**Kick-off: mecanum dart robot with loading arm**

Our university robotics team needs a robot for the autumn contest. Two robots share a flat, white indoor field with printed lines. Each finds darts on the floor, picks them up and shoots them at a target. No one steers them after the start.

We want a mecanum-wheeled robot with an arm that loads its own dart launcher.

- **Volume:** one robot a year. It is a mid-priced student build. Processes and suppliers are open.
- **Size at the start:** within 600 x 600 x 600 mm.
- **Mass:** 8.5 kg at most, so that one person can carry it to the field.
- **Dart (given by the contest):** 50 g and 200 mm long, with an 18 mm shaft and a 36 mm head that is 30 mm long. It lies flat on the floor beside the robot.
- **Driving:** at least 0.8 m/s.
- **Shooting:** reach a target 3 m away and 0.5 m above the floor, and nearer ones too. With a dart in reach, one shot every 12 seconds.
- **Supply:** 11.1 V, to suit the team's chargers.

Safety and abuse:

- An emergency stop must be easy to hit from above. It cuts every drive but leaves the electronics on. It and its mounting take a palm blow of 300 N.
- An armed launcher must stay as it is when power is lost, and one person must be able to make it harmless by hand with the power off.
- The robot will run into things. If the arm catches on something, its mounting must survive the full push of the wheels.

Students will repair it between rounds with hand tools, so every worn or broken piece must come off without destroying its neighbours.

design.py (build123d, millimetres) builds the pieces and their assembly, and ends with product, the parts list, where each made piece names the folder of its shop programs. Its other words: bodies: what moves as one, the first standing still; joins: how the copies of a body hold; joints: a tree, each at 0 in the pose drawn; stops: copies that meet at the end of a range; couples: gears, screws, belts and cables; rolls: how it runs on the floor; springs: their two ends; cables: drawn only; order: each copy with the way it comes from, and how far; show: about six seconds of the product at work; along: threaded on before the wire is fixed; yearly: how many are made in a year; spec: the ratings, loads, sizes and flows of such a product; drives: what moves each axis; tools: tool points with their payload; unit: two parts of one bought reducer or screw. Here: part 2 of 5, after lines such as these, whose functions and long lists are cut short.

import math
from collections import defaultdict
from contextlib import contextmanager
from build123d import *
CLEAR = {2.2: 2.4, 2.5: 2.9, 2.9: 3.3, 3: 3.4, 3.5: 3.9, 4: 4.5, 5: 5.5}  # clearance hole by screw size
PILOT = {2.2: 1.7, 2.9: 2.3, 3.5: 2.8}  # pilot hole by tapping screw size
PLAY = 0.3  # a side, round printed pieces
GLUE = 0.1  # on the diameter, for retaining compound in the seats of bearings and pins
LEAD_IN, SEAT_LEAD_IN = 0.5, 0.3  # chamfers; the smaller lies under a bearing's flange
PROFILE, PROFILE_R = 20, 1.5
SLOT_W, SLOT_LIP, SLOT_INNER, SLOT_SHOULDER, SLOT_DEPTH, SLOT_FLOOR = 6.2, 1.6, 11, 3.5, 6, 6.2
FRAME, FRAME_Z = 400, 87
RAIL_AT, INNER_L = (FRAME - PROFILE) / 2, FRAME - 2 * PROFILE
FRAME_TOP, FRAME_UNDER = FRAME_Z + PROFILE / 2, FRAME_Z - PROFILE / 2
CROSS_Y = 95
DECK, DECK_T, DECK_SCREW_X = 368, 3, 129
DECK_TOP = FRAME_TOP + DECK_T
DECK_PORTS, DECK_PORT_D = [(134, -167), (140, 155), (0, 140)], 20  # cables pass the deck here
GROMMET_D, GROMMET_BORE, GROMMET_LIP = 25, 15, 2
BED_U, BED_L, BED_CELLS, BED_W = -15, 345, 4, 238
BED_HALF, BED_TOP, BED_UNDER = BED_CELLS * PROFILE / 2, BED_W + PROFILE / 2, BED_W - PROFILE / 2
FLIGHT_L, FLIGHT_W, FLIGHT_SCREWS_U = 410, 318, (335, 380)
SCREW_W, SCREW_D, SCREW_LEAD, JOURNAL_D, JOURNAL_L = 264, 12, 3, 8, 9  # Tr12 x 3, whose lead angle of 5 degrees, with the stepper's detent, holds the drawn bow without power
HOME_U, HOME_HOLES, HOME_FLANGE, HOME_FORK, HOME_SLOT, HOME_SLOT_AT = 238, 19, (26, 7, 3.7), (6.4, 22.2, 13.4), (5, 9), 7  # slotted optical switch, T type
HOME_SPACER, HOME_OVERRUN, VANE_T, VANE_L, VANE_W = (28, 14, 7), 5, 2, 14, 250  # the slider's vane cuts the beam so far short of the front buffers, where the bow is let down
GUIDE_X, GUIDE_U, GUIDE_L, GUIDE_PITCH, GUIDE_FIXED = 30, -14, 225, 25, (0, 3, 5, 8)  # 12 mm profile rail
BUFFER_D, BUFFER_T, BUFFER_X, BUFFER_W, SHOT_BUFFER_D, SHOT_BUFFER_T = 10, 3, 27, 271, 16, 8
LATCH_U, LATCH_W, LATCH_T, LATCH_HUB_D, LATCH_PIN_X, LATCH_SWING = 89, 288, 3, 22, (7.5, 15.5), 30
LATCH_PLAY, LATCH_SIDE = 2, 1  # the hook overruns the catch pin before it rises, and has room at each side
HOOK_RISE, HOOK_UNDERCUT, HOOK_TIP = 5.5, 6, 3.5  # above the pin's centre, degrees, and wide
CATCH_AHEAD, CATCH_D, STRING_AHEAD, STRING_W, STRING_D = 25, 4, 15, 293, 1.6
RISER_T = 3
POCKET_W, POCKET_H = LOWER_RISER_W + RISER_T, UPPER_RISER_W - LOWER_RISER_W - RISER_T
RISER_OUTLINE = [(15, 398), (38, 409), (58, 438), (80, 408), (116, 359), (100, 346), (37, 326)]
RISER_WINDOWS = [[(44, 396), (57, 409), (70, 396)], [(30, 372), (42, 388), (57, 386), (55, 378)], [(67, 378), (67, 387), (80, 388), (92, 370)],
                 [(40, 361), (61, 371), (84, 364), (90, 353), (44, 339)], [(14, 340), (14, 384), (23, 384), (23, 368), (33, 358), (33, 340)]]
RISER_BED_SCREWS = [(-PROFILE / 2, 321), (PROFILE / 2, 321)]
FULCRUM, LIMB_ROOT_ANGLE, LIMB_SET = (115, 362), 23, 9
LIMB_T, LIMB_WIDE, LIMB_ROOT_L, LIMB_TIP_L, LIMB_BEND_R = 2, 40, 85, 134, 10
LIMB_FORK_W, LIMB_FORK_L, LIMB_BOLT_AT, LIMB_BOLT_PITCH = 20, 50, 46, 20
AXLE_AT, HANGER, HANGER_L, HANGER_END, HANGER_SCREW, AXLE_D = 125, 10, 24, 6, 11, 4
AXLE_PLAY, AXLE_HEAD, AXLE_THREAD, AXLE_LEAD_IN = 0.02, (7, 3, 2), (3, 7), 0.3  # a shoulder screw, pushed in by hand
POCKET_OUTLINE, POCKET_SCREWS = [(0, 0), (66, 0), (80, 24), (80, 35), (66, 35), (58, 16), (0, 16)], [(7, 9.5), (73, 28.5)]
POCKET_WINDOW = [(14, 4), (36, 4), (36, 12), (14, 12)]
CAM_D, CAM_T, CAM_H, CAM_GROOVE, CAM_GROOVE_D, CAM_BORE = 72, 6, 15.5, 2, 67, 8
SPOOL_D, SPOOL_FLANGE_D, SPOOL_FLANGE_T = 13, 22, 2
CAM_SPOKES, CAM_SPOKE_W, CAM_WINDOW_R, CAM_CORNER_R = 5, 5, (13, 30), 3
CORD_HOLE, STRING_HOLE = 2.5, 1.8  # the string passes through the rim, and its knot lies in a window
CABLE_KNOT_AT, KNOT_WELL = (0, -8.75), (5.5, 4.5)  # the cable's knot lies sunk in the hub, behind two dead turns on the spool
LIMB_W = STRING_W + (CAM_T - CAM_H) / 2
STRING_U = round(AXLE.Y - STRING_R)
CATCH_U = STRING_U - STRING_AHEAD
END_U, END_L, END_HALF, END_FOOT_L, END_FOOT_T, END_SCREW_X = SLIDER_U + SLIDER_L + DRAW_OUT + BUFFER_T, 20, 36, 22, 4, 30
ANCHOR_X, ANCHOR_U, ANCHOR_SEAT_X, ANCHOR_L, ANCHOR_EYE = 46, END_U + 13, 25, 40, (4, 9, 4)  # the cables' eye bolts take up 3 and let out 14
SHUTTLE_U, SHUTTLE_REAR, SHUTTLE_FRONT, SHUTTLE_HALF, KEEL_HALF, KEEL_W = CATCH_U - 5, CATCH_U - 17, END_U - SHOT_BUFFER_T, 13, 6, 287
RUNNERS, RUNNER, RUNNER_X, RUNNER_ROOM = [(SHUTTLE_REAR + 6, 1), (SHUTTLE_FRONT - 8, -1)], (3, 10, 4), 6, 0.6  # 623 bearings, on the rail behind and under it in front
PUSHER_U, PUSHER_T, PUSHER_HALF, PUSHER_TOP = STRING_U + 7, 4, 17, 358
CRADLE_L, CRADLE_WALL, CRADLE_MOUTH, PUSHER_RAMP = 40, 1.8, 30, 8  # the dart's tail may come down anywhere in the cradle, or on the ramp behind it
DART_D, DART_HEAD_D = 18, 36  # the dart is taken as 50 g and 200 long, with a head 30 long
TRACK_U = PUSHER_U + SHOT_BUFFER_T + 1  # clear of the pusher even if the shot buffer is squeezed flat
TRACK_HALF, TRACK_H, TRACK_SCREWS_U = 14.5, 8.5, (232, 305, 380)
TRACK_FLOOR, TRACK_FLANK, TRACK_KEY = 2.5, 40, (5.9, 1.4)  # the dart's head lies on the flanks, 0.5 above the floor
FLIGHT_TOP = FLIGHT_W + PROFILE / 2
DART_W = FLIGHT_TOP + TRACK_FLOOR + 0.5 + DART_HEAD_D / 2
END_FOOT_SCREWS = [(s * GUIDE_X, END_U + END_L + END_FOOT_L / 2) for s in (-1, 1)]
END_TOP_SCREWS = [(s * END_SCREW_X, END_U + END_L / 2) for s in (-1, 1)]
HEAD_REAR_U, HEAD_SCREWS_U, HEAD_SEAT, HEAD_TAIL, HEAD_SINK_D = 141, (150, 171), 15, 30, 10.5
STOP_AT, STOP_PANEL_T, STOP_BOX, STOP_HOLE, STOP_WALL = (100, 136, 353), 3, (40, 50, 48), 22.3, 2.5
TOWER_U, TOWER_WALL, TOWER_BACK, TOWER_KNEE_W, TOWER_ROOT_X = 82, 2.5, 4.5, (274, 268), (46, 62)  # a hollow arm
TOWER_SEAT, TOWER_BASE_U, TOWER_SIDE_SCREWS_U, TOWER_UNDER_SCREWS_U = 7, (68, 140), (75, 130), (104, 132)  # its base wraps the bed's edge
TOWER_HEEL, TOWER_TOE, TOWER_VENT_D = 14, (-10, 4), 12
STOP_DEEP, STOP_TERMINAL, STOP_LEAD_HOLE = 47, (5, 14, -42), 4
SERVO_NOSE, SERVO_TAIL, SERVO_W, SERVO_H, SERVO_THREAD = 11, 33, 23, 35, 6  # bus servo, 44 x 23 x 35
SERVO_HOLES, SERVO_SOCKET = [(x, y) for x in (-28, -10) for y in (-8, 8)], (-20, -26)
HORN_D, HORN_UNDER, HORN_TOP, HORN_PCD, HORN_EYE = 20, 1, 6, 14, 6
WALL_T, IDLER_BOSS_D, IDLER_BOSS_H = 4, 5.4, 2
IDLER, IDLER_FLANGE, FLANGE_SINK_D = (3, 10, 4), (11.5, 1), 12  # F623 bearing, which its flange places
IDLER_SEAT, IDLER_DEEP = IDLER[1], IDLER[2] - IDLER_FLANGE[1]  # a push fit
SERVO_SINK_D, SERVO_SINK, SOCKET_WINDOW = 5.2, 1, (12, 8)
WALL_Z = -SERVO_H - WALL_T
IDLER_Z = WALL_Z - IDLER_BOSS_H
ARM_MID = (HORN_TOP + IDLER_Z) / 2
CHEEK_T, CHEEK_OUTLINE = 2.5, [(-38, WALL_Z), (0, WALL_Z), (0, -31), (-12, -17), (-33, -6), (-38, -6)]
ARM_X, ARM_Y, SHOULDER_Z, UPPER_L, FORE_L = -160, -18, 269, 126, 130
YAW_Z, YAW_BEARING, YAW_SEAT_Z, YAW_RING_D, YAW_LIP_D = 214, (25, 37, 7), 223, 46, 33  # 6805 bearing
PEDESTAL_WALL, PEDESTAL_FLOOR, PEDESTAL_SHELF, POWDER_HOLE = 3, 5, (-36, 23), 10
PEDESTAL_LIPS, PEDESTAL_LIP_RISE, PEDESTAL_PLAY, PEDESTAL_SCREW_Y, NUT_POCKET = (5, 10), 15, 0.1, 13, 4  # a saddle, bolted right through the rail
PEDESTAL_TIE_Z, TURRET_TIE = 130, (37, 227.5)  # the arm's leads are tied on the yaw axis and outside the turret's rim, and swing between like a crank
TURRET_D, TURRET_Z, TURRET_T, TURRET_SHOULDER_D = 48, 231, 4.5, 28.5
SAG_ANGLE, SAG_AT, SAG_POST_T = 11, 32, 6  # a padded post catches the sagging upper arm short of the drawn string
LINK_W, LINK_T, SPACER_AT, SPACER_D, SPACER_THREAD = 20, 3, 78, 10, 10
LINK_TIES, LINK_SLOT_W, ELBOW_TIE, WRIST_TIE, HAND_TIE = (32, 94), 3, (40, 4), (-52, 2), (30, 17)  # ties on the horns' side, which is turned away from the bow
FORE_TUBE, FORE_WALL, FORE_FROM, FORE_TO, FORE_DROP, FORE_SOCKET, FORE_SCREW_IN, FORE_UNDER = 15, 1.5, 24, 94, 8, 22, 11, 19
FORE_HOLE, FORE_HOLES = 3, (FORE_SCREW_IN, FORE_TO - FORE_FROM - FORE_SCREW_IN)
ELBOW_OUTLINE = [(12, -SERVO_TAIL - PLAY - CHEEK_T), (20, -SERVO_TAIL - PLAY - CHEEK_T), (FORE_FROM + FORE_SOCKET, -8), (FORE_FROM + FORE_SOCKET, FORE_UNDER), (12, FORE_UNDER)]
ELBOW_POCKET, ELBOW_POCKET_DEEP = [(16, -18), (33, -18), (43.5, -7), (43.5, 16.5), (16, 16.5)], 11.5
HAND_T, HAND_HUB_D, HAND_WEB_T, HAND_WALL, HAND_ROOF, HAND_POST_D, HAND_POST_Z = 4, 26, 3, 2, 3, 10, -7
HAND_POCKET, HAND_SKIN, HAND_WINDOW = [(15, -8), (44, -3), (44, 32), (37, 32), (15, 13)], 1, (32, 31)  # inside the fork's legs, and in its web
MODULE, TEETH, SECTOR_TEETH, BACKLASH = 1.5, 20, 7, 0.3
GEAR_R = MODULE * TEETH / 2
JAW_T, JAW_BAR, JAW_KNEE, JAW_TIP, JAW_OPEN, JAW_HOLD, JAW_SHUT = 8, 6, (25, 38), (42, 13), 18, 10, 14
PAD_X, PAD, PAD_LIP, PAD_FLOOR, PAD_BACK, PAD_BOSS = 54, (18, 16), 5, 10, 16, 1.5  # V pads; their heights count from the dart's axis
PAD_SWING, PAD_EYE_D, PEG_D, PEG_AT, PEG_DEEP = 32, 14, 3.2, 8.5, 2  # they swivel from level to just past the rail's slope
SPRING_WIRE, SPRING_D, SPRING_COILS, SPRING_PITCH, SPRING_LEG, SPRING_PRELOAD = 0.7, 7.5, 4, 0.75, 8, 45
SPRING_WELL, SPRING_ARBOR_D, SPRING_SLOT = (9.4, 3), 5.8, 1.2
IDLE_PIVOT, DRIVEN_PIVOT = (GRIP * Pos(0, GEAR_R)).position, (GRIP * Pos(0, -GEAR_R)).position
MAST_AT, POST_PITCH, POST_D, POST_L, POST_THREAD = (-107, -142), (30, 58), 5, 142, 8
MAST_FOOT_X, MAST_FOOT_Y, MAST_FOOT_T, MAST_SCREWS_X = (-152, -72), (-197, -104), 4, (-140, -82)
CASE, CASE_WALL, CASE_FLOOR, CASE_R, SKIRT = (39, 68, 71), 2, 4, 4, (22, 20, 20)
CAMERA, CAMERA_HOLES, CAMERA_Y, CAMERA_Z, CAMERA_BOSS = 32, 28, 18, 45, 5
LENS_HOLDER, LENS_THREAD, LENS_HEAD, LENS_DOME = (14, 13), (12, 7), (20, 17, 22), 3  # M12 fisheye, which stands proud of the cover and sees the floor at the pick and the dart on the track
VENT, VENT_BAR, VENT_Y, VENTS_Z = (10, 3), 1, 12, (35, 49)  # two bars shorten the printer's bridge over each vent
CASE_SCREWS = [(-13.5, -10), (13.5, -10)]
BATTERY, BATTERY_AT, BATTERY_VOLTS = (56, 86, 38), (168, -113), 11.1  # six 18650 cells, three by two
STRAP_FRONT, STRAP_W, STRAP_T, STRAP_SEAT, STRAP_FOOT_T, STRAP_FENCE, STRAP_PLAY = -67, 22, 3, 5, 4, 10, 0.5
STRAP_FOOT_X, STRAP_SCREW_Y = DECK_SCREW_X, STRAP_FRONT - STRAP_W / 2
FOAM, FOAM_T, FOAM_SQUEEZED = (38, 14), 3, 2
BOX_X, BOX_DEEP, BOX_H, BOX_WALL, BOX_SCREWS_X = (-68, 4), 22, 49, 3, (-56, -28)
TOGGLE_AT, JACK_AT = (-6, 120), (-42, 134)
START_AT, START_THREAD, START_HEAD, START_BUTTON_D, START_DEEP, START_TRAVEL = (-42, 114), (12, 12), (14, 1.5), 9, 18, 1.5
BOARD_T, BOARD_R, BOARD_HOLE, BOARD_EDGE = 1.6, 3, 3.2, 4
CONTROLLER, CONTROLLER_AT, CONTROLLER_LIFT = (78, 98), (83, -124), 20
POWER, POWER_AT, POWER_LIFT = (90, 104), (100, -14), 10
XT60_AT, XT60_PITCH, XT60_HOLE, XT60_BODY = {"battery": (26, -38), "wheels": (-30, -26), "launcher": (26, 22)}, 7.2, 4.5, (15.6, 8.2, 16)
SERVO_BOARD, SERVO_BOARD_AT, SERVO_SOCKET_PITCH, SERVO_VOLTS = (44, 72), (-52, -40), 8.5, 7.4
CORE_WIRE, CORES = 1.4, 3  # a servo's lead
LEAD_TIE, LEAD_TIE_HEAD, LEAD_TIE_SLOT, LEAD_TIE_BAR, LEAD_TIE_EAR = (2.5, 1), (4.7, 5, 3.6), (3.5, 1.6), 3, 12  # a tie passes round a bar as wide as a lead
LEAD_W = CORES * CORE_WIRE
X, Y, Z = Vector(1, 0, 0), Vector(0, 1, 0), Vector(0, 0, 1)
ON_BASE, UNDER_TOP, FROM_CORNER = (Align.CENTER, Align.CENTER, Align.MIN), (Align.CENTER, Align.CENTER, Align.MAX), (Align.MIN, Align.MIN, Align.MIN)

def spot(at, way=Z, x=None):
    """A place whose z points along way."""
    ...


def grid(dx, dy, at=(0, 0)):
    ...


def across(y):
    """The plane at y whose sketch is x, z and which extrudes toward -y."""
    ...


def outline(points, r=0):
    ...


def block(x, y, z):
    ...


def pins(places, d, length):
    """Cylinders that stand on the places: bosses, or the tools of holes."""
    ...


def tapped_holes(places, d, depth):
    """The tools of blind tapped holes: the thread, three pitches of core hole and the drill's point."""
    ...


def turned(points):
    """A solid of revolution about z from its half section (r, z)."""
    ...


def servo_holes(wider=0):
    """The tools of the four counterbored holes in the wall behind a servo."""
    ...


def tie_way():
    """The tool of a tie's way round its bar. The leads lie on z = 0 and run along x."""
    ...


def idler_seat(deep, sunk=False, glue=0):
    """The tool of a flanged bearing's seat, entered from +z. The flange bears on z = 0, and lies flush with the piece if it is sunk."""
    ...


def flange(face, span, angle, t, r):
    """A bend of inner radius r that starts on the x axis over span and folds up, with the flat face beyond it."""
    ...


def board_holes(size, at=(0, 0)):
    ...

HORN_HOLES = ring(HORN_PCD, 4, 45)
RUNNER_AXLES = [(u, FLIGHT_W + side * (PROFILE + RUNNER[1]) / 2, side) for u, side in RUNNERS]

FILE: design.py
def make_shuttle():
    """A sleeve round the flight rail: the pusher above takes the dart, the keel below the string and the catch pin.

    The string tips it nose up, onto its four runners; the tongues in the rail's side slots only take its rebound.
    """
    half, web, cradle = SHUTTLE_HALF, RUNNER_X - RUNNER[2] / 2 - RUNNER_ROOM, DART_D / 2 + PLAY
    top, under, tongue = FLIGHT_W + half, FLIGHT_W - half, SLOT_W / 2 - PLAY
    with BuildPart() as shuttle:
        with BuildSketch(across(SHUTTLE_FRONT)):
            with Locations((0, FLIGHT_W)):
                Rectangle(2 * half, 2 * half)
                Rectangle(PROFILE + 2 * PLAY, PROFILE + 2 * RUNNER_ROOM, mode=Mode.SUBTRACT)
                with GridLocations(PROFILE, 0, 2, 1):
                    Rectangle(2 * SLOT_LIP, 2 * tongue)
        extrude(amount=SHUTTLE_FRONT - SHUTTLE_REAR)
        add(block((-half, half), (PUSHER_U, SHUTTLE_FRONT), (FLIGHT_W + tongue, top)), mode=Mode.SUBTRACT)  # its front passes under the track
        add(block((-PUSHER_HALF, PUSHER_HALF), (PUSHER_U - PUSHER_T, PUSHER_U), (FLIGHT_TOP + RUNNER_ROOM, PUSHER_TOP)))
        for s in (-1, 1):
            with BuildSketch(Plane.YZ.offset(s * half)):  # gussets
                add(outline([(SHUTTLE_U, top), (PUSHER_U - PUSHER_T, top), (PUSHER_U - PUSHER_T, PUSHER_TOP)]))
            extrude(amount=-s * CRADLE_WALL)
        with BuildSketch(across(PUSHER_U + CRADLE_L)):  # open cradle, into which the dart's tail falls
            for wall, mode in ((CRADLE_WALL, Mode.ADD), (0, Mode.SUBTRACT)):
                r, mouth = cradle + wall, CRADLE_MOUTH / 2 + wall
                with Locations((0, DART_W)):
                    Circle(r, mode=mode)
                add(outline([(-r, DART_W), (r, DART_W), (mouth, PUSHER_TOP), (-mouth, PUSHER_TOP)]), mode=mode)
            add(outline([(-half, PUSHER_TOP), (half, PUSHER_TOP), (half, DART_W + half), (-half, DART_W + half)]), mode=Mode.SUBTRACT)
        extrude(amount=CRADLE_L)
        with BuildSketch(Plane.YZ):  # ramp, down which a tail that comes too far back slides in
            add(outline([(PUSHER_U, PUSHER_TOP), *[(PUSHER_U - PUSHER_RAMP, PUSHER_TOP + PUSHER_RAMP - drop) for drop in (0, PUSHER_T)], (PUSHER_U - PUSHER_T, PUSHER_TOP)]))
        extrude(amount=cradle, both=True)
        add(block((-KEEL_HALF, KEEL_HALF), (SHUTTLE_U, SHUTTLE_FRONT), (KEEL_W, under)))
        for s in (-1, 1):
            add(block((s * web, s * KEEL_HALF), (PUSHER_U, SHUTTLE_FRONT - PUSHER_T), (KEEL_W, under)), mode=Mode.SUBTRACT)
        for u, w, side in RUNNER_AXLES:
            room = RUNNER[1] / 2 + RUNNER_ROOM
            add(block((-half, half), (u - 5, u + 5), (FLIGHT_W + side * half, w + side * 4)))
            for s in (-1, 1):  # pockets, open toward the shuttle's end
                add(block((s * web, s * (2 * RUNNER_X - web)), (u + side * room, u - side * 10), (w - room, w + room)), mode=Mode.SUBTRACT)
            add(pins([spot((-half, u, w), X)], RUNNER[0] + 1.8, 2 * half))  # bosses for the inner rings
            add(pins([spot((s * RUNNER_X - (RUNNER[2] + PLAY) / 2, u, w), X) for s in (-1, 1)], RUNNER[1], RUNNER[2] + PLAY), mode=Mode.SUBTRACT)
            add(pins([spot((-half, u, w), X)], RUNNER[0] + GLUE, 2 * half), mode=Mode.SUBTRACT)
        add(block((-LATCH_T / 2 - LATCH_SIDE, LATCH_T / 2 + LATCH_SIDE), (SHUTTLE_U, STRING_U - 3.5), (KEEL_W, STRING_W + HOOK_RISE + 2)), mode=Mode.SUBTRACT)
        add(pins([spot((-KEEL_HALF, CATCH_U, STRING_W), X)], CATCH_D + GLUE, 2 * KEEL_HALF), mode=Mode.SUBTRACT)
        add(pins([spot((-KEEL_HALF, STRING_U, STRING_W), X)], CORD_HOLE, 2 * KEEL_HALF), mode=Mode.SUBTRACT)
        add([spot((s * KEEL_HALF, STRING_U, STRING_W), -s * X) * turned([(0, 0), (CORD_HOLE, 0), (CORD_HOLE / 2, CORD_HOLE), (0, CORD_HOLE)]) for s in (-1, 1)], mode=Mode.SUBTRACT)  # the string's way is flared
    return shuttle.part


def make_flight_track():
    """A V groove on the flight rail, keyed in its slot, which keeps the dart's head in line."""
    flank, floor, top, end = math.radians(TRACK_FLANK), FLIGHT_TOP + TRACK_FLOOR, FLIGHT_TOP + TRACK_H, BED_U + FLIGHT_L
    apex = DART_W - DART_HEAD_D / 2 / math.cos(flank)
    side = [(TRACK_KEY[0] / 2, FLIGHT_TOP - TRACK_KEY[1]), (TRACK_KEY[0] / 2, FLIGHT_TOP), (PROFILE / 2, FLIGHT_TOP), (TRACK_HALF, top - 3), (TRACK_HALF, top),
            *[((w - apex) / math.tan(flank), w) for w in (top, floor)]]
    with BuildPart() as track:
        with BuildSketch(across(end)):
            add(outline(side + [(-x, w) for x, w in side[::-1]]))
        extrude(amount=end - TRACK_U)
        with Locations(*[(0, u, FLIGHT_TOP) for u in TRACK_SCREWS_U]):
            Box(SLOT_W, 12, TRACK_KEY[1], align=UNDER_TOP, mode=Mode.SUBTRACT)  # room for the slot nuts
        with Locations(*[(0, u, floor) for u in TRACK_SCREWS_U]):
            CounterSinkHole(CLEAR[3] / 2, SUNK_HEAD[3][0] / 2, counter_sink_angle=90)
    return track.part


def make_home_switch_spacer():
    with BuildPart() as spacer:
        with BuildSketch():
            RectangleRounded(*HOME_SPACER[:2], 3)
            with GridLocations(HOME_HOLES, 0, 2, 1):
                Circle(CLEAR[3] / 2, mode=Mode.SUBTRACT)
        extrude(amount=HOME_SPACER[2])
    return spacer.part


TAIL_BEARING = (8, 16, 5)  # 688 bearing
CABLE_W = STRING_W + CAM_T / 2 - CAM_H + SPOOL_FLANGE_T + 2


def make_end_block():
    front, top = END_U + END_L, POCKET_W + POCKET_H
    with BuildPart() as end:
        add(block((-END_HALF, END_HALF), (END_U, front), (POCKET_W, top)))
        fillet(end.edges().filter_by(Axis.Z), 2)
        add(block((-END_HALF, END_HALF), (front - 2, front + END_FOOT_L), (POCKET_W, POCKET_W + END_FOOT_T)))
        add(block((4 - END_HALF, END_HALF - 4), (END_U + 8, front), (POCKET_W + END_FOOT_T, CABLE_W - 7)), mode=Mode.SUBTRACT)
        add(block((-ANCHOR_SEAT_X, ANCHOR_SEAT_X), (END_U + 8, front), (CABLE_W - 7, top - 4)), mode=Mode.SUBTRACT)
        add(pins([spot((0, END_U, SCREW_W), Y)], TAIL_BEARING[1], TAIL_BEARING[2]), mode=Mode.SUBTRACT)
        add(pins([spot((0, END_U, SCREW_W), Y)], TAIL_BEARING[1] - 3, END_L), mode=Mode.SUBTRACT)
        add(pins([spot((-END_HALF, ANCHOR_U, CABLE_W), X)], CLEAR[4], 2 * END_HALF), mode=Mode.SUBTRACT)  # the eye bolts of the bow's cables
        add(pins([(x, u, POCKET_W) for x, u in END_FOOT_SCREWS], CLEAR[5], END_FOOT_T), mode=Mode.SUBTRACT)
        add(pins([spot((x, u, top), -Z) for x, u in END_TOP_SCREWS], PILOT[3.5], 13), mode=Mode.SUBTRACT)
    return end.part


POCKET = Pos(*FULCRUM) * Rot(0, 0, 90 + LIMB_ROOT_ANGLE)
RISER_POCKET_SCREWS = [(s * p.X, p.Y) for p in ((POCKET * Pos(*q)).position for q in POCKET_SCREWS) for s in (-1, 1)]


def riser_face(upper):
    """The bow's M-shaped lattice, with a tongue back to the end block."""
    side = RISER_OUTLINE + [(RISER_OUTLINE[-1][0], END_U)]
    with BuildSketch() as face:
        add(outline(side + [(-x, u) for x, u in side[::-1]], 4))
        for window in RISER_WINDOWS + ([[(8, END_U + 24), (8, 322), (29, 322), (29, END_U + 24)]] if upper else []):
            for s in (-1, 1):
                add(outline([(s * x, u) for x, u in window], 2), mode=Mode.SUBTRACT)
        with Locations(*RISER_POCKET_SCREWS, *(END_TOP_SCREWS if upper else [])):
            Circle(CLEAR[3.5] / 2, mode=Mode.SUBTRACT)
        with Locations(*([(0, u) for u in FLIGHT_SCREWS_U] if upper else RISER_BED_SCREWS + END_FOOT_SCREWS)):
            Circle(CLEAR[5] / 2, mode=Mode.SUBTRACT)
    return face.sketch


def make_riser(upper):
    with BuildPart() as riser:
        extrude(riser_face(upper), amount=RISER_T)
    return riser.part


def make_limb_pocket(hand=1):
    """x runs along the limb's root from the fulcrum, y inward."""
    with BuildPart() as pocket:
        extrude(outline(POCKET_OUTLINE, 1.5), amount=POCKET_H)
        extrude(outline(POCKET_WINDOW, 2), amount=POCKET_H, mode=Mode.SUBTRACT)
        add(pins([spot((LIMB_BOLT_AT, 0, LIMB_W - POCKET_W + s * LIMB_BOLT_PITCH / 2), Y) for s in (-1, 1)], CLEAR[4], POCKET_OUTLINE[-1][1]), mode=Mode.SUBTRACT)
        add(pins([spot((x, y, z), way) for x, y in POCKET_SCREWS for z, way in ((0, Z), (POCKET_H, -Z))], PILOT[3.5], 13), mode=Mode.SUBTRACT)
        if hand < 0:
            mirror(about=Plane.XZ, mode=Mode.REPLACE)
    return pocket.part


TINE_X = (LIMB_WIDE + LIMB_FORK_W) / 4


def limb_root_face():
    with BuildSketch() as face:
        Rectangle(LIMB_WIDE, LIMB_ROOT_L, align=(Align.CENTER, Align.MAX))
        fillet(face.vertices().group_by(Axis.Y)[0], 8)
        with Locations(*[(s * LIMB_BOLT_PITCH / 2, -LIMB_BOLT_AT) for s in (-1, 1)]):
            Circle(CLEAR[4] / 2, mode=Mode.SUBTRACT)
    return face.sketch


def limb_tip_face():
    with BuildSketch() as face:
        Rectangle(LIMB_WIDE, LIMB_TIP_L, align=(Align.CENTER, Align.MIN))
        with Locations((0, LIMB_TIP_L)):
            RectangleRounded(LIMB_FORK_W, 2 * LIMB_FORK_L, 4, mode=Mode.SUBTRACT)
        fillet(face.vertices().group_by(Axis.Y)[-1], 2)
        with Locations(*[(s * TINE_X, AXLE_AT - HANGER_SCREW) for s in (-1, 1)]):
            Circle(CLEAR[3] / 2, mode=Mode.SUBTRACT)
    return face.sketch


def make_limb():
    # Drawn as the cable braces it. The strip bends along its whole length
    with BuildPart() as limb:
        extrude(limb_root_face(), amount=LIMB_T)
        add(flange(limb_tip_face(), (-LIMB_WIDE / 2, LIMB_WIDE / 2), LIMB_SET, LIMB_T, LIMB_BEND_R))
    return limb.part


def make_axle_hanger():
    """The axle lies along x, the limb under z = -HANGER / 2."""
    with BuildPart() as hanger:
        add(block((-HANGER / 2, HANGER / 2), (HANGER_END - HANGER_L, HANGER_END), (-HANGER / 2, HANGER / 2)))
        with Locations(*[spot((s * HANGER / 2, 0, 0), s * X) for s in (-1, 1)]):
            CounterSinkHole(AXLE_D / 2, AXLE_D / 2 + AXLE_LEAD_IN, HANGER, 90)
        with Locations((0, -HANGER_SCREW)):
            Hole(3 / 2)
    return hanger.part


def cam_window():
    with BuildSketch() as window:
        Circle(CAM_WINDOW_R[1])
        Circle(CAM_WINDOW_R[0], mode=Mode.SUBTRACT)
        with PolarLocations(CAM_D / 4, CAM_SPOKES, -90):
            Rectangle(CAM_D / 2, CAM_SPOKE_W + 1.5, mode=Mode.SUBTRACT)
        fillet(window.vertices(), CAM_CORNER_R)
    return window.sketch


def make_bow_wheel():
    """The string's groove lies on z = 0, the cable's spool below it."""
    rim, top, low = CAM_D / 2, CAM_T / 2, CAM_T / 2 - CAM_H
    with BuildPart() as wheel:
        add(turned([(CAM_BORE / 2, low), (SPOOL_FLANGE_D / 2, low), (SPOOL_FLANGE_D / 2, low + SPOOL_FLANGE_T), (SPOOL_D / 2, low + SPOOL_FLANGE_T), (SPOOL_D / 2, -top), (rim, -top),
                    (rim, -CAM_GROOVE / 2), (CAM_GROOVE_D / 2, -CAM_GROOVE / 2), (CAM_GROOVE_D / 2, CAM_GROOVE / 2), (rim, CAM_GROOVE / 2), (rim, top), (CAM_BORE / 2, top)]))
        extrude(cam_window(), amount=top, both=True, mode=Mode.SUBTRACT)
        add(pins([spot((0, rim, 0), -Y)], STRING_HOLE, rim - sum(CAM_WINDOW_R) / 2), mode=Mode.SUBTRACT)
        with Locations((*CABLE_KNOT_AT, top)):
            CounterBoreHole(CORD_HOLE / 2, KNOT_WELL[0] / 2, KNOT_WELL[1], CAM_T)
    return wheel.part


def make_stop_tower():
    """Holds the stop button out to the right of the bed: the box above the string's sweep, the hollow arm behind it."""
    x, u, top = STOP_AT
    floor, back, inner, outer = top - STOP_BOX[2], u - STOP_BOX[1] / 2, x - STOP_BOX[0] / 2, x + STOP_BOX[0] / 2
    front, face, heel = back + TOWER_BACK, BED_HALF + TOWER_SEAT, BED_UNDER - TOWER_HEEL
    with BuildPart() as arm:
        with BuildSketch(across(front)):
            add(outline([(TOWER_ROOT_X[0], heel), (TOWER_ROOT_X[1], heel), (outer, TOWER_KNEE_W[1]), (outer, top), (inner, top), (inner, TOWER_KNEE_W[0]), (TOWER_ROOT_X[0], BED_TOP)]))
        extrude(amount=front - TOWER_U)
        with BuildSketch(Plane.YZ.offset(inner)):  # it runs out up the box's back
            add(outline([(TOWER_U, floor), (back, top), (TOWER_U, top)]))
        extrude(amount=STOP_BOX[0], mode=Mode.SUBTRACT)
        add(offset(arm.part, -TOWER_WALL, kind=Kind.INTERSECTION, mode=Mode.PRIVATE), mode=Mode.SUBTRACT)
        add(pins([spot((x, TOWER_U, w), Y) for x, w in ((TOWER_ROOT_X[1], BED_W - 2), (x, floor - TOWER_VENT_D))], TOWER_VENT_D, TOWER_WALL), mode=Mode.SUBTRACT)  # ways out for the powder
    with BuildPart() as tower:
        with BuildSketch(across(TOWER_BASE_U[1])):
            add(outline([(BED_HALF, BED_TOP), (BED_HALF, BED_UNDER), (TOWER_TOE[0], BED_UNDER), (TOWER_TOE[0], BED_UNDER - TOWER_TOE[1]), (GUIDE_X, heel), (face, heel), (face, BED_TOP)]))
        extrude(amount=TOWER_BASE_U[1] - TOWER_BASE_U[0])
        add(arm.part)
        with BuildSketch(Plane.XY.offset(floor)):
            with Locations((x, u)):
                RectangleRounded(*STOP_BOX[:2], 5)
        extrude(amount=STOP_BOX[2])
        with BuildSketch(Plane.XY.offset(floor)):
            with Locations((x, back + TOWER_BACK)):
                RectangleRounded(STOP_BOX[0] - 2 * STOP_WALL, STOP_BOX[1] - STOP_WALL - TOWER_BACK, 2.5, align=(Align.CENTER, Align.MIN))
        extrude(amount=STOP_BOX[2] - STOP_PANEL_T, mode=Mode.SUBTRACT)
        add(pins([(x, u, floor)], STOP_HOLE, STOP_BOX[2]), mode=Mode.SUBTRACT)
        add(pins([spot((x, u + s * STOP_TERMINAL[1], top + STOP_TERMINAL[2]), X) for s in (-1, 1)], STOP_LEAD_HOLE, STOP_BOX[0]), mode=Mode.SUBTRACT)
        add(pins([spot((BED_HALF, at, BED_W), X) for at in TOWER_SIDE_SCREWS_U], CLEAR[5], TOWER_SEAT), mode=Mode.SUBTRACT)
        with Locations(*[spot((GUIDE_X, at, heel), -Z) for at in TOWER_UNDER_SCREWS_U]):
            CounterBoreHole(CLEAR[5] / 2, HEAD_SINK_D / 2, TOWER_HEEL - TOWER_SEAT, TOWER_HEEL)
    return tower.part


# ================================================================ arm; a link's z is its joint axis, with the servo's face on z = 0
def servo_wall(idler=True, cheeks=()):
    """The wall that a servo's back is screwed to, with the boss for the idler bearing on its axis and a cheek on each side named."""
    with BuildPart() as wall:
        with BuildSketch(Plane.XY.offset(WALL_Z)):
            with Locations(((SERVO_NOSE - SERVO_TAIL) / 2, 0)):
                RectangleRounded(SERVO_NOSE + SERVO_TAIL + 3, SERVO_W + 2, 2)
        extrude(amount=WALL_T)
        for s in cheeks:
            with BuildSketch(across(s * (SERVO_W / 2 + PLAY))):
                add(outline(CHEEK_OUTLINE))
                with Locations(SERVO_SOCKET):
                    RectangleRounded(*SOCKET_WINDOW, 1.5, mode=Mode.SUBTRACT)
            extrude(amount=-s * CHEEK_T)
        add(servo_holes(), mode=Mode.SUBTRACT)
        if idler:
            add(pins([(0, 0, IDLER_Z)], IDLER_BOSS_D, IDLER_BOSS_H))
            add(pins([(0, 0, IDLER_Z)], 3.2, IDLER_BOSS_H + WALL_T), mode=Mode.SUBTRACT)
    return wall.part


YAW_SERVO = spot((0, 0, YAW_Z), Z, Y)
SHOULDER = spot((-ARM_MID, 0, SHOULDER_Z), X, Z)
SAG_POST, SAG_PAD = SHOULDER * Rot(0, 0, -SAG_ANGLE), (SAG_AT, -LINK_W / 2 - BUFFER_T, IDLER_Z - LINK_T / 2)  # turned like the arm that it catches
RAIL_FACE_X, YAW_TOP = -FRAME / 2 - ARM_X, YAW_SEAT_Z + YAW_BEARING[2]
PEDESTAL_TIE = spot((-2 * CORE_WIRE, 0, PEDESTAL_TIE_Z), X, Z)
TURRET_TIE_AT = spot((TURRET_TIE[0], 0, TURRET_TIE[1]), X, Z)
NUT_SEAT_X = RAIL_FACE_X + PROFILE + PEDESTAL_LIPS[1] - NUT_POCKET


def make_pedestal():
    """On the yaw axis, at the chassis' heights: a box column astride the left rail, the servo's shelf and the bearing's ring."""
    half, inner, under, seat = YAW_RING_D / 2, RAIL_FACE_X + PROFILE, YAW_Z + HORN_TOP + 0.5, (YAW_BEARING[1] + GLUE) / 2
    outside, inside, toe, knee = RAIL_FACE_X - PEDESTAL_LIPS[0], inner + PEDESTAL_LIPS[1], FRAME_UNDER, FRAME_TOP + PEDESTAL_LIP_RISE
    gap, ear, shelf = inner + PEDESTAL_PLAY, LEAD_TIE_EAR / 2, YAW_Z + WALL_Z
    with BuildPart() as pedestal:
        with BuildSketch(Plane.XZ):
            add(outline([(outside, toe), (RAIL_FACE_X - 1, toe), (RAIL_FACE_X, toe + 1), (RAIL_FACE_X, FRAME_TOP), (gap, FRAME_TOP), (gap, toe + 1), (gap + 1, toe), (inside, toe), (inside, FRAME_TOP),
                         (inner, knee), (inner, YAW_Z + HORN_UNDER), (-HORN_D / 2 - 2, YAW_Z + HORN_UNDER), (0, under), (0, YAW_TOP), (RAIL_FACE_X, YAW_TOP), (RAIL_FACE_X, knee), (outside, FRAME_TOP + PEDESTAL_FLOOR)]))
        extrude(amount=half, both=True)
        add(block((RAIL_FACE_X + PEDESTAL_WALL, inner - PEDESTAL_WALL), (PEDESTAL_WALL - half, half - PEDESTAL_WALL), (FRAME_TOP + PEDESTAL_FLOOR, YAW_Z)), mode=Mode.SUBTRACT)
        add(pins([spot((inner, 0, z), -X) for z in (shelf - 2 * POWDER_HOLE, YAW_Z - POWDER_HOLE)], POWDER_HOLE, PEDESTAL_WALL), mode=Mode.SUBTRACT)  # ways out for the powder
        add(pins([spot((outside, s * PEDESTAL_SCREW_Y, FRAME_Z), X) for s in (-1, 1)], CLEAR[5], inside - outside), mode=Mode.SUBTRACT)
        with BuildSketch(Plane.YZ.offset(NUT_SEAT_X)):
            with Locations(*[(s * PEDESTAL_SCREW_Y, FRAME_Z) for s in (-1, 1)]):
                RegularPolygon((LOCK_NUT[5][0] + PLAY) / 2, 6, major_radius=False)
        extrude(amount=NUT_POCKET, mode=Mode.SUBTRACT)
        add(block((inner, SERVO_W / 2 + 2), PEDESTAL_SHELF, (shelf, YAW_Z - SERVO_H)))
        add(YAW_SERVO * servo_holes(), mode=Mode.SUBTRACT)
        add(block((inner, PEDESTAL_TIE.position.X), (-ear, ear), (PEDESTAL_TIE_Z - ear, PEDESTAL_TIE_Z + ear)))  # ear to which the arm's leads are tied
        add(PEDESTAL_TIE * tie_way(), mode=Mode.SUBTRACT)
        add(pins([(0, 0, under)], YAW_RING_D, YAW_TOP - under))
        add(turned([(0, YAW_Z), (YAW_LIP_D / 2, YAW_Z), (YAW_LIP_D / 2, YAW_SEAT_Z), (seat, YAW_SEAT_Z), (seat, YAW_TOP - LEAD_IN), (seat + LEAD_IN, YAW_TOP), (0, YAW_TOP)]), mode=Mode.SUBTRACT)
    return pedestal.part


def make_turret():
    horn, floor, spigot, ear = YAW_Z + HORN_TOP, TURRET_Z + TURRET_T, (YAW_BEARING[0] - GLUE) / 2, LEAD_TIE_EAR / 2
    with BuildPart() as turret:
        add(turned([(0, horn), (spigot - LEAD_IN, horn), (spigot, horn + LEAD_IN), (spigot, YAW_TOP), (TURRET_SHOULDER_D / 2, YAW_TOP), (TURRET_SHOULDER_D / 2, TURRET_Z), (TURRET_D / 2, TURRET_Z), (TURRET_D / 2, floor), (0, floor)]))
        add(SHOULDER * servo_wall(cheeks=(-1, 1)))
        add(SAG_POST * block((-5, SAG_AT + BUFFER_D / 2 + 0.5), (SAG_PAD[1] - SAG_POST_T, SAG_PAD[1]), (SAG_PAD[2] - BUFFER_D / 2, WALL_Z + WALL_T)))  # post beside the idler plate
        add(SHOULDER * block((-12, 10), (-17, -SERVO_W / 2), (WALL_Z, WALL_Z + WALL_T)))  # web that ties it to the servo's wall
        add(block((TURRET_SHOULDER_D / 2, TURRET_TIE[0]), (-ear, ear), (TURRET_Z, floor)))  # ear to which the arm's leads are tied
        add(TURRET_TIE_AT * block((-LEAD_TIE_SLOT[0], floor - TURRET_TIE[1]), (-ear, ear), (-LEAD_TIE_BAR, 0)))
        add(TURRET_TIE_AT * tie_way(), mode=Mode.SUBTRACT)
        add(pins([(x, y, horn) for x, y in HORN_HOLES], CLEAR[2.5], WALL_T), mode=Mode.SUBTRACT)
        add(pins([(0, 0, horn + WALL_T)], HORN_D, floor - horn - WALL_T), mode=Mode.SUBTRACT)
    return turret.part


def link_face(horn):
    with BuildSketch() as face:
        with Locations((UPPER_L / 2, 0)):
            SlotCenterToCenter(UPPER_L, LINK_W)
        with Locations((0, 0), (UPPER_L, 0)):
            Circle((HORN_EYE if horn else IDLER_SEAT) / 2, mode=Mode.SUBTRACT)
            if horn:
                Circle(LINK_W / 2 + 1)
                Circle(HORN_EYE / 2, mode=Mode.SUBTRACT)
                with Locations(*HORN_HOLES):
                    Circle(CLEAR[2.5] / 2, mode=Mode.SUBTRACT)
        with Locations((SPACER_AT, 0)):
            Circle(CLEAR[4] / 2, mode=Mode.SUBTRACT)
        if horn:
            with Locations(*[(x, s * (LEAD_W + LINK_SLOT_W) / 2) for x in LINK_TIES for s in (-1, 1)]):
                RectangleRounded(LEAD_TIE[0] + 2, LINK_SLOT_W, 1, mode=Mode.SUBTRACT)
    return face.sketch


def make_link_plate(horn):
    with BuildPart() as plate:
        extrude(link_face(horn), amount=LINK_T)
        if not horn:
            add([spot((x, 0, 0), -Z) * idler_seat(LINK_T) for x in (0, UPPER_L)], mode=Mode.SUBTRACT)
    return plate.part


SPACER_L = HORN_TOP - IDLER_Z


def make_link_spacer():
    with BuildPart() as spacer:
        Cylinder(SPACER_D / 2, SPACER_L, align=ON_BASE)
        add(tapped_holes([spot((0, 0, 0), Z), spot((0, 0, SPACER_L), -Z)], 4, SPACER_THREAD), mode=Mode.SUBTRACT)
    return spacer.part


def tube_socket(start, end, screw):
    """The room for the forearm tube from x = start to end, and for the screw that crosses it at x = screw."""
    half = FORE_TUBE / 2 + PLAY / 2
    with BuildPart() as room:
        add(block((start, end), (FORE_DROP - half, FORE_DROP + half), (ARM_MID - half, ARM_MID + half)))
        add(pins([spot((screw, FORE_DROP, ARM_MID), Y)], CLEAR[2.9], FORE_UNDER))
        add(pins([spot((screw, FORE_DROP, ARM_MID), -Y)], PILOT[2.9], FORE_UNDER))
    return room.part


ELBOW_SERVO = Rot(0, 0, 90)
WRIST_TOP = ARM_MID + 12
ELBOW_TIE_AT, WRIST_TIE_AT = Pos(*ELBOW_TIE), Pos(*WRIST_TIE, WRIST_TOP)
HAND_TIE_AT = Pos(*HAND_TIE, HORN_TOP + HAND_T) * Rot(0, 0, 45)

def make_elbow_holder():
    with BuildPart() as holder:
        with BuildSketch(Plane.XY.offset(WALL_Z)):
            add(outline(ELBOW_OUTLINE, 2))
        extrude(amount=-WALL_Z)
        with BuildSketch(Plane.XY.offset(WALL_Z)):
            add(outline([(16, -29), (19.5, -29), (31, -17), (31, -5), (16, -5)], 1.5))
        extrude(amount=-WALL_Z, mode=Mode.SUBTRACT)
        add(ELBOW_SERVO * servo_wall())
        with BuildSketch(across(-SERVO_TAIL - PLAY)):  # gusset across the servo's tail
            add(outline([(-SERVO_W / 2, WALL_Z), (16, WALL_Z), (16, -8), (12, -8), (-SERVO_W / 2, -SERVO_H + 2)]))
        extrude(amount=CHEEK_T)
        add(tube_socket(FORE_FROM, FORE_FROM + FORE_SOCKET, FORE_FROM + FORE_SCREW_IN), mode=Mode.SUBTRACT)
        with BuildSketch(Plane.XY.offset(WALL_Z)):  # pocket under the tube
            add(outline(ELBOW_POCKET, 1.5))
        extrude(amount=ELBOW_POCKET_DEEP, mode=Mode.SUBTRACT)
        with BuildSketch(Plane.YZ.offset(SERVO_W / 2)):  # the servo is plugged in from the window
            with Locations(SERVO_SOCKET):
                RectangleRounded(*SOCKET_WINDOW, 1.5)
        extrude(amount=SERVO_W / 2, mode=Mode.SUBTRACT)
        add(ELBOW_TIE_AT * tie_way(), mode=Mode.SUBTRACT)
    return holder.part


def make_forearm_tube():
    with BuildPart() as tube:
        with BuildSketch():
            Rectangle(FORE_TUBE, FORE_TUBE)
            Rectangle(FORE_TUBE - 2 * FORE_WALL, FORE_TUBE - 2 * FORE_WALL, mode=Mode.SUBTRACT)
        extrude(amount=FORE_TO - FORE_FROM)
        add(pins([spot((0, -FORE_TUBE / 2, z), Y) for z in FORE_HOLES], FORE_HOLE, FORE_TUBE), mode=Mode.SUBTRACT)
    return tube.part


def make_wrist_holder():
    end = FORE_TO - FORE_L
    with BuildPart() as holder:
        add(block((end - FORE_SOCKET, -SERVO_TAIL - PLAY), (-8, FORE_UNDER), (WALL_Z, WRIST_TOP)))
        fillet(holder.edges().filter_by(Axis.X), 2)
        add(block((end - FORE_SOCKET, -SERVO_TAIL - 7), (-8, FORE_UNDER), (WALL_Z, ARM_MID - 11)), mode=Mode.SUBTRACT)
        add(servo_wall(cheeks=(1,)))
        add(tube_socket(end - FORE_SOCKET, end, end - FORE_SCREW_IN), mode=Mode.SUBTRACT)
        add(WRIST_TIE_AT * tie_way(), mode=Mode.SUBTRACT)
    return holder.part


GRIP_SERVO = Pos(DRIVEN_PIVOT) * Rot(0, 0, -90)  # its tail points away from the dart, whose head rises past it


def make_hand():
    """A fork on the wrist servo, and a box round the gripper servo that carries the post of the second jaw."""
    hub, near, far = HAND_HUB_D / 2, DRIVEN_PIVOT.X - SERVO_W / 2 - PLAY, DRIVEN_PIVOT.X + SERVO_W / 2 + PLAY
    nose, tail, eave = DRIVEN_PIVOT.Y - SERVO_NOSE, DRIVEN_PIVOT.Y + SERVO_TAIL + PLAY, DRIVEN_PIVOT.Y + HORN_D / 2 + 1
    web, side, end, roof = near - HAND_WEB_T, far + HAND_WALL, tail + HAND_WALL, PLAY + HAND_ROOF
    with BuildSketch() as leg:
        Circle(hub)
        add(outline([(0, -hub), (web, nose), (near, nose), (near, end), (web - 15, end), (0, hub)]))
    with BuildPart() as hand:
        with BuildSketch(Plane.XY.offset(HORN_TOP), Plane.XY.offset(IDLER_Z - HAND_T)):
            add(leg.sketch)
        extrude(amount=HAND_T)
        with BuildSketch(Plane.XY.offset(HORN_TOP), Plane.XY.offset(IDLER_Z - HAND_T + HAND_SKIN)):
            add(outline(HAND_POCKET, 2))
        extrude(amount=HAND_T - HAND_SKIN, mode=Mode.SUBTRACT)
        add(block((web, near), (nose, end), (IDLER_Z, HORN_TOP)))
        with BuildSketch(Plane.YZ.offset(web)):
            with Locations(((nose + end) / 2, ARM_MID)):
                RectangleRounded(*HAND_WINDOW, 5)
        extrude(amount=HAND_WEB_T, mode=Mode.SUBTRACT)
        add(block((near, side), (nose, end), (WALL_Z, roof)))
        with BuildSketch(Plane.XY.offset(HAND_POST_Z)):
            with Locations(IDLE_PIVOT):
                Circle(HAND_POST_D / 2)
            add(outline([(far, eave), (IDLE_PIVOT.X, IDLE_PIVOT.Y - HAND_POST_D / 2), (IDLE_PIVOT.X, IDLE_PIVOT.Y + HAND_POST_D / 2), (far, tail)]))
        extrude(amount=roof - HAND_POST_Z)
        add(pins([IDLE_PIVOT], HAND_POST_D, HORN_TOP - 1))
        add(block((near, far), (nose, tail), (-SERVO_H, PLAY)), mode=Mode.SUBTRACT)
        with BuildSketch(Plane.YZ.offset(near)):  # the servo goes in here, tail first
            add(outline([(nose, -SERVO_H), (eave, HAND_POST_Z), (eave, roof), (nose, roof)]))
        extrude(amount=side - near, mode=Mode.SUBTRACT)
        with BuildSketch(Plane.YZ.offset(far)):
            with Locations((DRIVEN_PIVOT.Y - SERVO_SOCKET[0], SERVO_SOCKET[1])):
                RectangleRounded(*SOCKET_WINDOW, 1.5)
        extrude(amount=HAND_WALL, mode=Mode.SUBTRACT)
        add(GRIP_SERVO * servo_holes(), mode=Mode.SUBTRACT)
        add(pins([IDLE_PIVOT], IDLER_BOSS_D, HORN_TOP))
        add(pins([spot(IDLE_PIVOT + Z * HORN_TOP, -Z)], PILOT[2.9], HORN_TOP - HAND_POST_Z), mode=Mode.SUBTRACT)
        add(pins([(x, y, HORN_TOP) for x, y in HORN_HOLES], CLEAR[2.5], HAND_T), mode=Mode.SUBTRACT)
        add(pins([(0, 0, HORN_TOP)], HORN_EYE, HAND_T), mode=Mode.SUBTRACT)
        add(spot((0, 0, IDLER_Z - IDLER_DEEP), -Z) * idler_seat(IDLER_DEEP, sunk=True), mode=Mode.SUBTRACT)
        add(HAND_TIE_AT * block((-LEAD_TIE_SLOT[0], LEAD_TIE_SLOT[0]), (-LEAD_TIE_EAR / 2, LEAD_TIE_EAR / 2), (-LEAD_TIE_BAR, 0)))
        add(HAND_TIE_AT * tie_way(), mode=Mode.SUBTRACT)
    return hand.part


def gear_tooth():
    """One involute tooth along +x, pressure angle 20 degrees."""
    base, root, tip = GEAR_R * math.cos(math.radians(20)), GEAR_R - 1.25 * MODULE, GEAR_R + MODULE
    involute = lambda r: math.tan(math.acos(base / r)) - math.acos(base / r)
    half = (math.pi * MODULE - BACKLASH) / 4 / GEAR_R + involute(GEAR_R)
    at = lambda r, s: (r * math.cos(half - involute(max(r, base))), s * r * math.sin(half - involute(max(r, base))))
    with BuildSketch() as tooth:
        with BuildLine():
            for s in (-1, 1):
                ThreePointArc(at(base, s), at(GEAR_R, s), at(tip, s))
            Line(at(tip, -1), at(tip, 1))
            Polyline(at(base, -1), at(root - 1, -1), at(root - 1, 1), at(base, 1))
        make_face()
    return tooth.sketch


def pad_seat(s):
    """On the dart's axis, in the jaw on side s: z is the axis that the pad swivels on. The pads lie parallel when they hold a dart."""
    return Rot(0, 0, s * JAW_HOLD) * spot((PAD_X, -s * GEAR_R, JAW_T / 2), s * Y, -s * X)


EYE_Z = PAD_BACK + PAD_BOSS + IDLER_FLANGE[1]
SPRING_LEAVES = math.degrees(math.acos((SPRING_D + SPRING_WIRE + PEG_D) / 2 / PEG_AT))  # where the upper leg leaves the coil, to lie against the peg
SPRING_WRAP = 360 * SPRING_COILS + 90 - SPRING_LEAVES
SPRING_Z = (PAD_BACK - SPRING_WELL[1] + SPRING_SLOT / 2, PAD_BACK - SPRING_WELL[1] + SPRING_SLOT / 2 + SPRING_PITCH * SPRING_WRAP / 360)


def jaw_face(half_pitch):
    """x forward, y outward from the pivot: a gear sector and an open triangle."""
    pitch = 360 / TEETH
    with BuildSketch() as face:
        Circle(HORN_D / 2 + 0.5)
        first = -90 + (JAW_SHUT - JAW_OPEN) / 2 - pitch * (SECTOR_TEETH - 1) / 2 + half_pitch * pitch / 2
        first += (-90 + half_pitch * pitch / 2 - first + pitch / 2) % pitch - pitch / 2
        with BuildLine():
            rim = CenterArc((0, 0), GEAR_R - 1.25 * MODULE, first - pitch / 2, pitch * SECTOR_TEETH)
            Polyline(rim @ 1, (0, 0), rim @ 0)
        make_face()
        with PolarLocations(0, SECTOR_TEETH, first, pitch * SECTOR_TEETH):
            add(gear_tooth())
        for a, b in (((0, 0), JAW_KNEE), (JAW_KNEE, JAW_TIP), ((0, 0), JAW_TIP)):
            with Locations(Location(((a[0] + b[0]) / 2, (a[1] + b[1]) / 2), math.degrees(math.atan2(b[1] - a[1], b[0] - a[0])))):
                SlotCenterToCenter(math.dist(a, b), JAW_BAR if JAW_KNEE in (a, b) else JAW_BAR - 2)
    return face.sketch


def jaw(half_pitch):
    """The triangle ends in the eye of the pad's bearing, whose flange takes the grip, with a peg for the pad's spring and stops."""
    seat = Plane(pad_seat(1))
    with BuildPart() as finger:
        extrude(jaw_face(half_pitch), amount=JAW_T)
        with BuildSketch(seat.offset(EYE_Z)):
            Circle(PAD_EYE_D / 2)
            Rectangle(PAD_EYE_D - 2, JAW_T, align=(Align.MIN, Align.CENTER))
        extrude(amount=IDLER[2])
        add(seat.location * spot((0, 0, EYE_Z), -Z) * idler_seat(IDLER[2], glue=GLUE), mode=Mode.SUBTRACT)
        add(pins([seat.location * Pos(PEG_AT, 0, PAD_BACK - PEG_DEEP)], PEG_D, EYE_Z - PAD_BACK + PEG_DEEP))
    return finger.part


def make_driven_jaw():
    with BuildPart() as driven:
        add(jaw(0))
        with Locations(*[Rot(0, 0, 45) * Pos(x, y, JAW_T) for x, y in HORN_HOLES]):
            CounterBoreHole(CLEAR[2.5] / 2, 2.6, JAW_T - WALL_T)
        mirror(about=Plane.XZ, mode=Mode.REPLACE)
    return driven.part


def make_idle_jaw():
    """It lies between the flanges of two bearings."""
    with BuildPart() as idle:
        add(jaw(1))
        add([spot((0, 0, JAW_T / 2 + s * IDLER_DEEP), s * Z) * idler_seat(IDLER_DEEP, sunk=True) for s in (-1, 1)], mode=Mode.SUBTRACT)
    return idle.part


def make_jaw_pad():
    """The dart lies along y in a square V. Of the two notches for the peg, and the two ends of the slot for the spring's leg, each jaw uses one."""
    half, apex, peg = PAD[0] / 2, DART_D / math.sqrt(2), PEG_D / 2
    side = [(apex - PAD_FLOOR, PAD_FLOOR), (apex - PAD_LIP, PAD_LIP), (half, PAD_LIP), (half, PAD_BACK)]
    notch = [(PEG_D, peg), (PAD[0], peg), *[tuple(Vector(x, -peg).rotate(Axis.Z, -PAD_SWING))[:2] for x in (PAD[0], PEG_D)]]
    with BuildPart() as pad:
        with BuildSketch(Plane.XZ):
            add(outline(side + [(-x, z) for x, z in side[::-1]]))
        extrude(amount=PAD[1] / 2, both=True)
        with BuildSketch(Plane.XY.offset(PAD_BACK)):
            for s in (-1, 1):
                add(outline([(s * x, y) for x, y in notch]))
            Circle(SPRING_WELL[0] / 2)
            with Locations((0, (SPRING_D + SPRING_WIRE - SPRING_SLOT) / 2)):
                Rectangle(PAD[0], SPRING_SLOT)
        extrude(amount=-SPRING_WELL[1], mode=Mode.SUBTRACT)
        add(pins([(0, 0, PAD_BACK - SPRING_WELL[1])], SPRING_ARBOR_D, SPRING_WELL[1] + PAD_BOSS - LEAD_IN))
        add(pins([(0, 0, PAD_BACK)], IDLER_BOSS_D, PAD_BOSS))
        Hole(PILOT[2.9] / 2)
    return pad.part


def spring_legs(s):
    """Root and tip of the leg in the pad's slot and of the leg on the jaw's peg, for the jaw on side s."""
    low, high = Pos(0, SPRING_D / 2, SPRING_Z[0]) * Rot(0, 0, 180), Rot(0, 0, SPRING_LEAVES) * Pos(SPRING_D / 2, 0, SPRING_Z[1]) * Rot(0, 0, -90)
    return [[Vector(s * p.X, p.Y, p.Z) for p in ((leg * Pos(x, 0)).position for x in (0, SPRING_LEG))] for leg in (low, high)]


def make_pad_spring(s):
    """The pad's swing winds it tighter. Its coils are drawn as a ring"""
    with BuildPart() as spring:
        with BuildSketch(Plane.XZ):
            with Locations((SPRING_D / 2, sum(SPRING_Z) / 2)):
                Rectangle(SPRING_WIRE + 0.04, SPRING_Z[1] - SPRING_Z[0] + SPRING_WIRE + 0.04)
        revolve(axis=Axis.Z)
        add(pins([spot(root, tip - root) for root, tip in spring_legs(s)], SPRING_WIRE, SPRING_LEG))
    return spring.part


# ================================================================ camera mast and holders
def make_mast_foot():
    """In the chassis' coordinates: it lies on the deck and steps down to the rear rail."""
    with BuildPart() as foot:
        add(block(MAST_FOOT_X, MAST_FOOT_Y, (FRAME_TOP, DECK_TOP + MAST_FOOT_T)))
        fillet(foot.edges().filter_by(Axis.Z), 4)
        add(block(MAST_FOOT_X, (-DECK / 2 - 0.5, 0), (FRAME_TOP, DECK_TOP)), mode=Mode.SUBTRACT)
        add(pins([(x, -RAIL_AT, FRAME_TOP) for x in MAST_SCREWS_X], CLEAR[5], DECK_T + MAST_FOOT_T), mode=Mode.SUBTRACT)
        add(pins([(x, y, DECK_TOP) for x, y in grid(*POST_PITCH, MAST_AT)], CLEAR[3], MAST_FOOT_T), mode=Mode.SUBTRACT)
    return foot.part


def make_post():
    with BuildPart() as post:
        Cylinder(POST_D / 2, POST_L, align=ON_BASE)
        add(tapped_holes([spot((0, 0, 0), Z), spot((0, 0, POST_L), -Z)], 3, POST_THREAD), mode=Mode.SUBTRACT)
    return post.part


SKIRT_Y = (SKIRT[1] - CASE[1]) / 2
CAMERA_SCREWS = grid(CAMERA_HOLES, CAMERA_HOLES, (0, CAMERA_Z))


def make_camera_base():
    back = CAMERA_Y - CAMERA_BOSS
    with BuildPart() as base:
        with BuildSketch():
            RectangleRounded(*CASE[:2], CASE_R)
        extrude(amount=CASE_FLOOR)
        with BuildSketch():
            with Locations((0, SKIRT_Y)):
                RectangleRounded(*SKIRT[:2], 3)
        extrude(amount=-SKIRT[2])  # hood over the cable's way out
        add(pins([(0, SKIRT_Y, -SKIRT[2])], 14, SKIRT[2] + CASE_FLOOR), mode=Mode.SUBTRACT)
        add(block((-CAMERA / 2 - 1, CAMERA / 2 + 1), (back - WALL_T, back), (CASE_FLOOR, CAMERA_Z + CAMERA / 2 + 1)))
        add(pins([spot((x, back, z), Y) for x, z in CAMERA_SCREWS], 5.4, CAMERA_BOSS))
        add(pins([spot((x, CAMERA_Y, z), -Y) for x, z in CAMERA_SCREWS], PILOT[2.2], CAMERA_BOSS + WALL_T), mode=Mode.SUBTRACT)
        add(pins([spot((0, back, CAMERA_Z), -Y)], 16, WALL_T), mode=Mode.SUBTRACT)
        with Locations(*grid(*POST_PITCH)):
            Hole(CLEAR[3] / 2, CASE_FLOOR)
        with Locations(*CASE_SCREWS):
            Hole(CLEAR[2.9] / 2, CASE_FLOOR)
    return base.part


def make_camera_cover():
    with BuildPart() as cover:
        with BuildSketch():
            RectangleRounded(*CASE[:2], CASE_R)
        extrude(amount=CASE[2])
        chamfer(cover.edges().group_by(Axis.Z)[-1], 1)
        with BuildSketch():
            RectangleRounded(CASE[0] - 3.2, CASE[1] - 3.2, CASE_R - 1.6)
        extrude(amount=CASE[2] - CASE_WALL, mode=Mode.SUBTRACT)
        for x, y in CASE_SCREWS:
            add(block((x - math.copysign(3.5, x), math.copysign(CASE[0] / 2 - 1, x)), (y - 3.5, y + 3.5), (0, CASE[2] - CASE_WALL)))
        add(pins(CASE_SCREWS, PILOT[2.9], 12), mode=Mode.SUBTRACT)
        add(pins([spot((0, CASE[1] / 2, CAMERA_Z - CASE_FLOOR), -Y)], LENS_HOLDER[0] + 2, 2 * CASE_WALL), mode=Mode.SUBTRACT)  # window
        with BuildSketch(Plane.YZ):  # vents
            with Locations(*[(VENT_Y + k * (VENT[0] + VENT_BAR), z) for z in VENTS_Z for k in (-1, 0, 1)]):
                Rectangle(*VENT)
        extrude(amount=CASE[0], both=True, mode=Mode.SUBTRACT)
    return cover.part


def make_switch_box():
    """In the chassis' coordinates: a panel with floor and cheeks on the rear rail."""
    rear = -FRAME / 2
    with BuildPart() as box:
        add(block(BOX_X, (rear, rear + BOX_DEEP), (FRAME_TOP, FRAME_TOP + BOX_H)))
        fillet(box.edges().filter_by(Axis.Z).group_by(Axis.Y)[0], 2)
        add(block((BOX_X[0] + BOX_WALL, BOX_X[1] - BOX_WALL), (rear + BOX_WALL, rear + BOX_DEEP), (FRAME_TOP + BOX_WALL, FRAME_TOP + BOX_H)), mode=Mode.SUBTRACT)
        add(pins([(x, -RAIL_AT, FRAME_TOP) for x in BOX_SCREWS_X], CLEAR[5], BOX_WALL), mode=Mode.SUBTRACT)
        for (x, z), d in ((TOGGLE_AT, 6.3), (JACK_AT, 8.3), (START_AT, START_THREAD[0] + PLAY)):
            add(pins([spot((x, rear, z), Y)], d, BOX_WALL), mode=Mode.SUBTRACT)
    return box.part


STRAP_ROOF = DECK_TOP + BATTERY[2] + FOAM_SQUEEZED


def make_battery_strap():
    """In the chassis' coordinates: a hood over the pack's front end, from the deck to the right rail's outer slot, and a fence round its rear corner."""
    (left, right), (rear, front) = ((at - size / 2 - STRAP_PLAY, at + size / 2 + STRAP_PLAY) for at, size in zip(BATTERY_AT, BATTERY))
    seat, hood, fence = (FRAME / 2, FRAME / 2 + STRAP_SEAT), (STRAP_FRONT - STRAP_W, STRAP_FRONT), (DECK_TOP, DECK_TOP + STRAP_FENCE)
    with BuildPart() as strap:
        add(block((left - STRAP_T, seat[1]), hood, (DECK_TOP, STRAP_ROOF + STRAP_T)))
        fillet(strap.edges().filter_by(Axis.Y).group_by(Axis.Z)[-1], 4)
        add(block((left, right), (rear, front), (DECK_TOP, STRAP_ROOF)), mode=Mode.SUBTRACT)
        add(block(seat, hood, (FRAME_UNDER + 2, DECK_TOP)))
        add(block((STRAP_FOOT_X - 7, left), (BATTERY_AT[1], STRAP_FRONT), (DECK_TOP, DECK_TOP + STRAP_FOOT_T)))
        add(block((left - STRAP_T, left), (rear, STRAP_FRONT), fence))
        add(block((left - STRAP_T, left + STRAP_W), (rear - STRAP_T, rear), fence))
        add(pins([(*DECK_PORTS[0], DECK_TOP)], GROMMET_D + 2, GROMMET_LIP + STRAP_PLAY), mode=Mode.SUBTRACT)
        add(pins([(STRAP_FOOT_X, -CROSS_Y, DECK_TOP)], CLEAR[5], STRAP_FOOT_T), mode=Mode.SUBTRACT)
        add(pins([spot((seat[0], STRAP_SCREW_Y, FRAME_Z), X)], CLEAR[5], STRAP_SEAT), mode=Mode.SUBTRACT)
    return strap.part


def battery_pad_face():
    with BuildSketch() as face:
        RectangleRounded(*FOAM, 2)
    return face.sketch


def make_battery_pad():
    with BuildPart() as pad:
        extrude(battery_pad_face(), amount=FOAM_T)
    return pad.part


def bare_board(size, more=()):
    with BuildPart() as board:
        with BuildSketch():
            RectangleRounded(*size, BOARD_R)
            for d, places in [(BOARD_HOLE, board_holes(size)), *more]:
                with Locations(*places):
                    Circle(d / 2, mode=Mode.SUBTRACT)
        extrude(amount=BOARD_T)
    return board.part


def make_controller_board():
    return bare_board(CONTROLLER)


def make_servo_board():
    return bare_board(SERVO_BOARD)


def make_power_board():
    return bare_board(POWER, [(XT60_HOLE, [(x + s * XT60_PITCH / 2, y) for x, y in XT60_AT.values() for s in (-1, 1)])])


# ================================================================ bought parts
BUTTON_HEAD = {2.5: (4.7, 1.4, 1.5), 3: (5.7, 1.65, 2), 4: (7.6, 2.2, 2.5), 5: (9.5, 2.75, 3)}  # ISO 7380: across, high, key
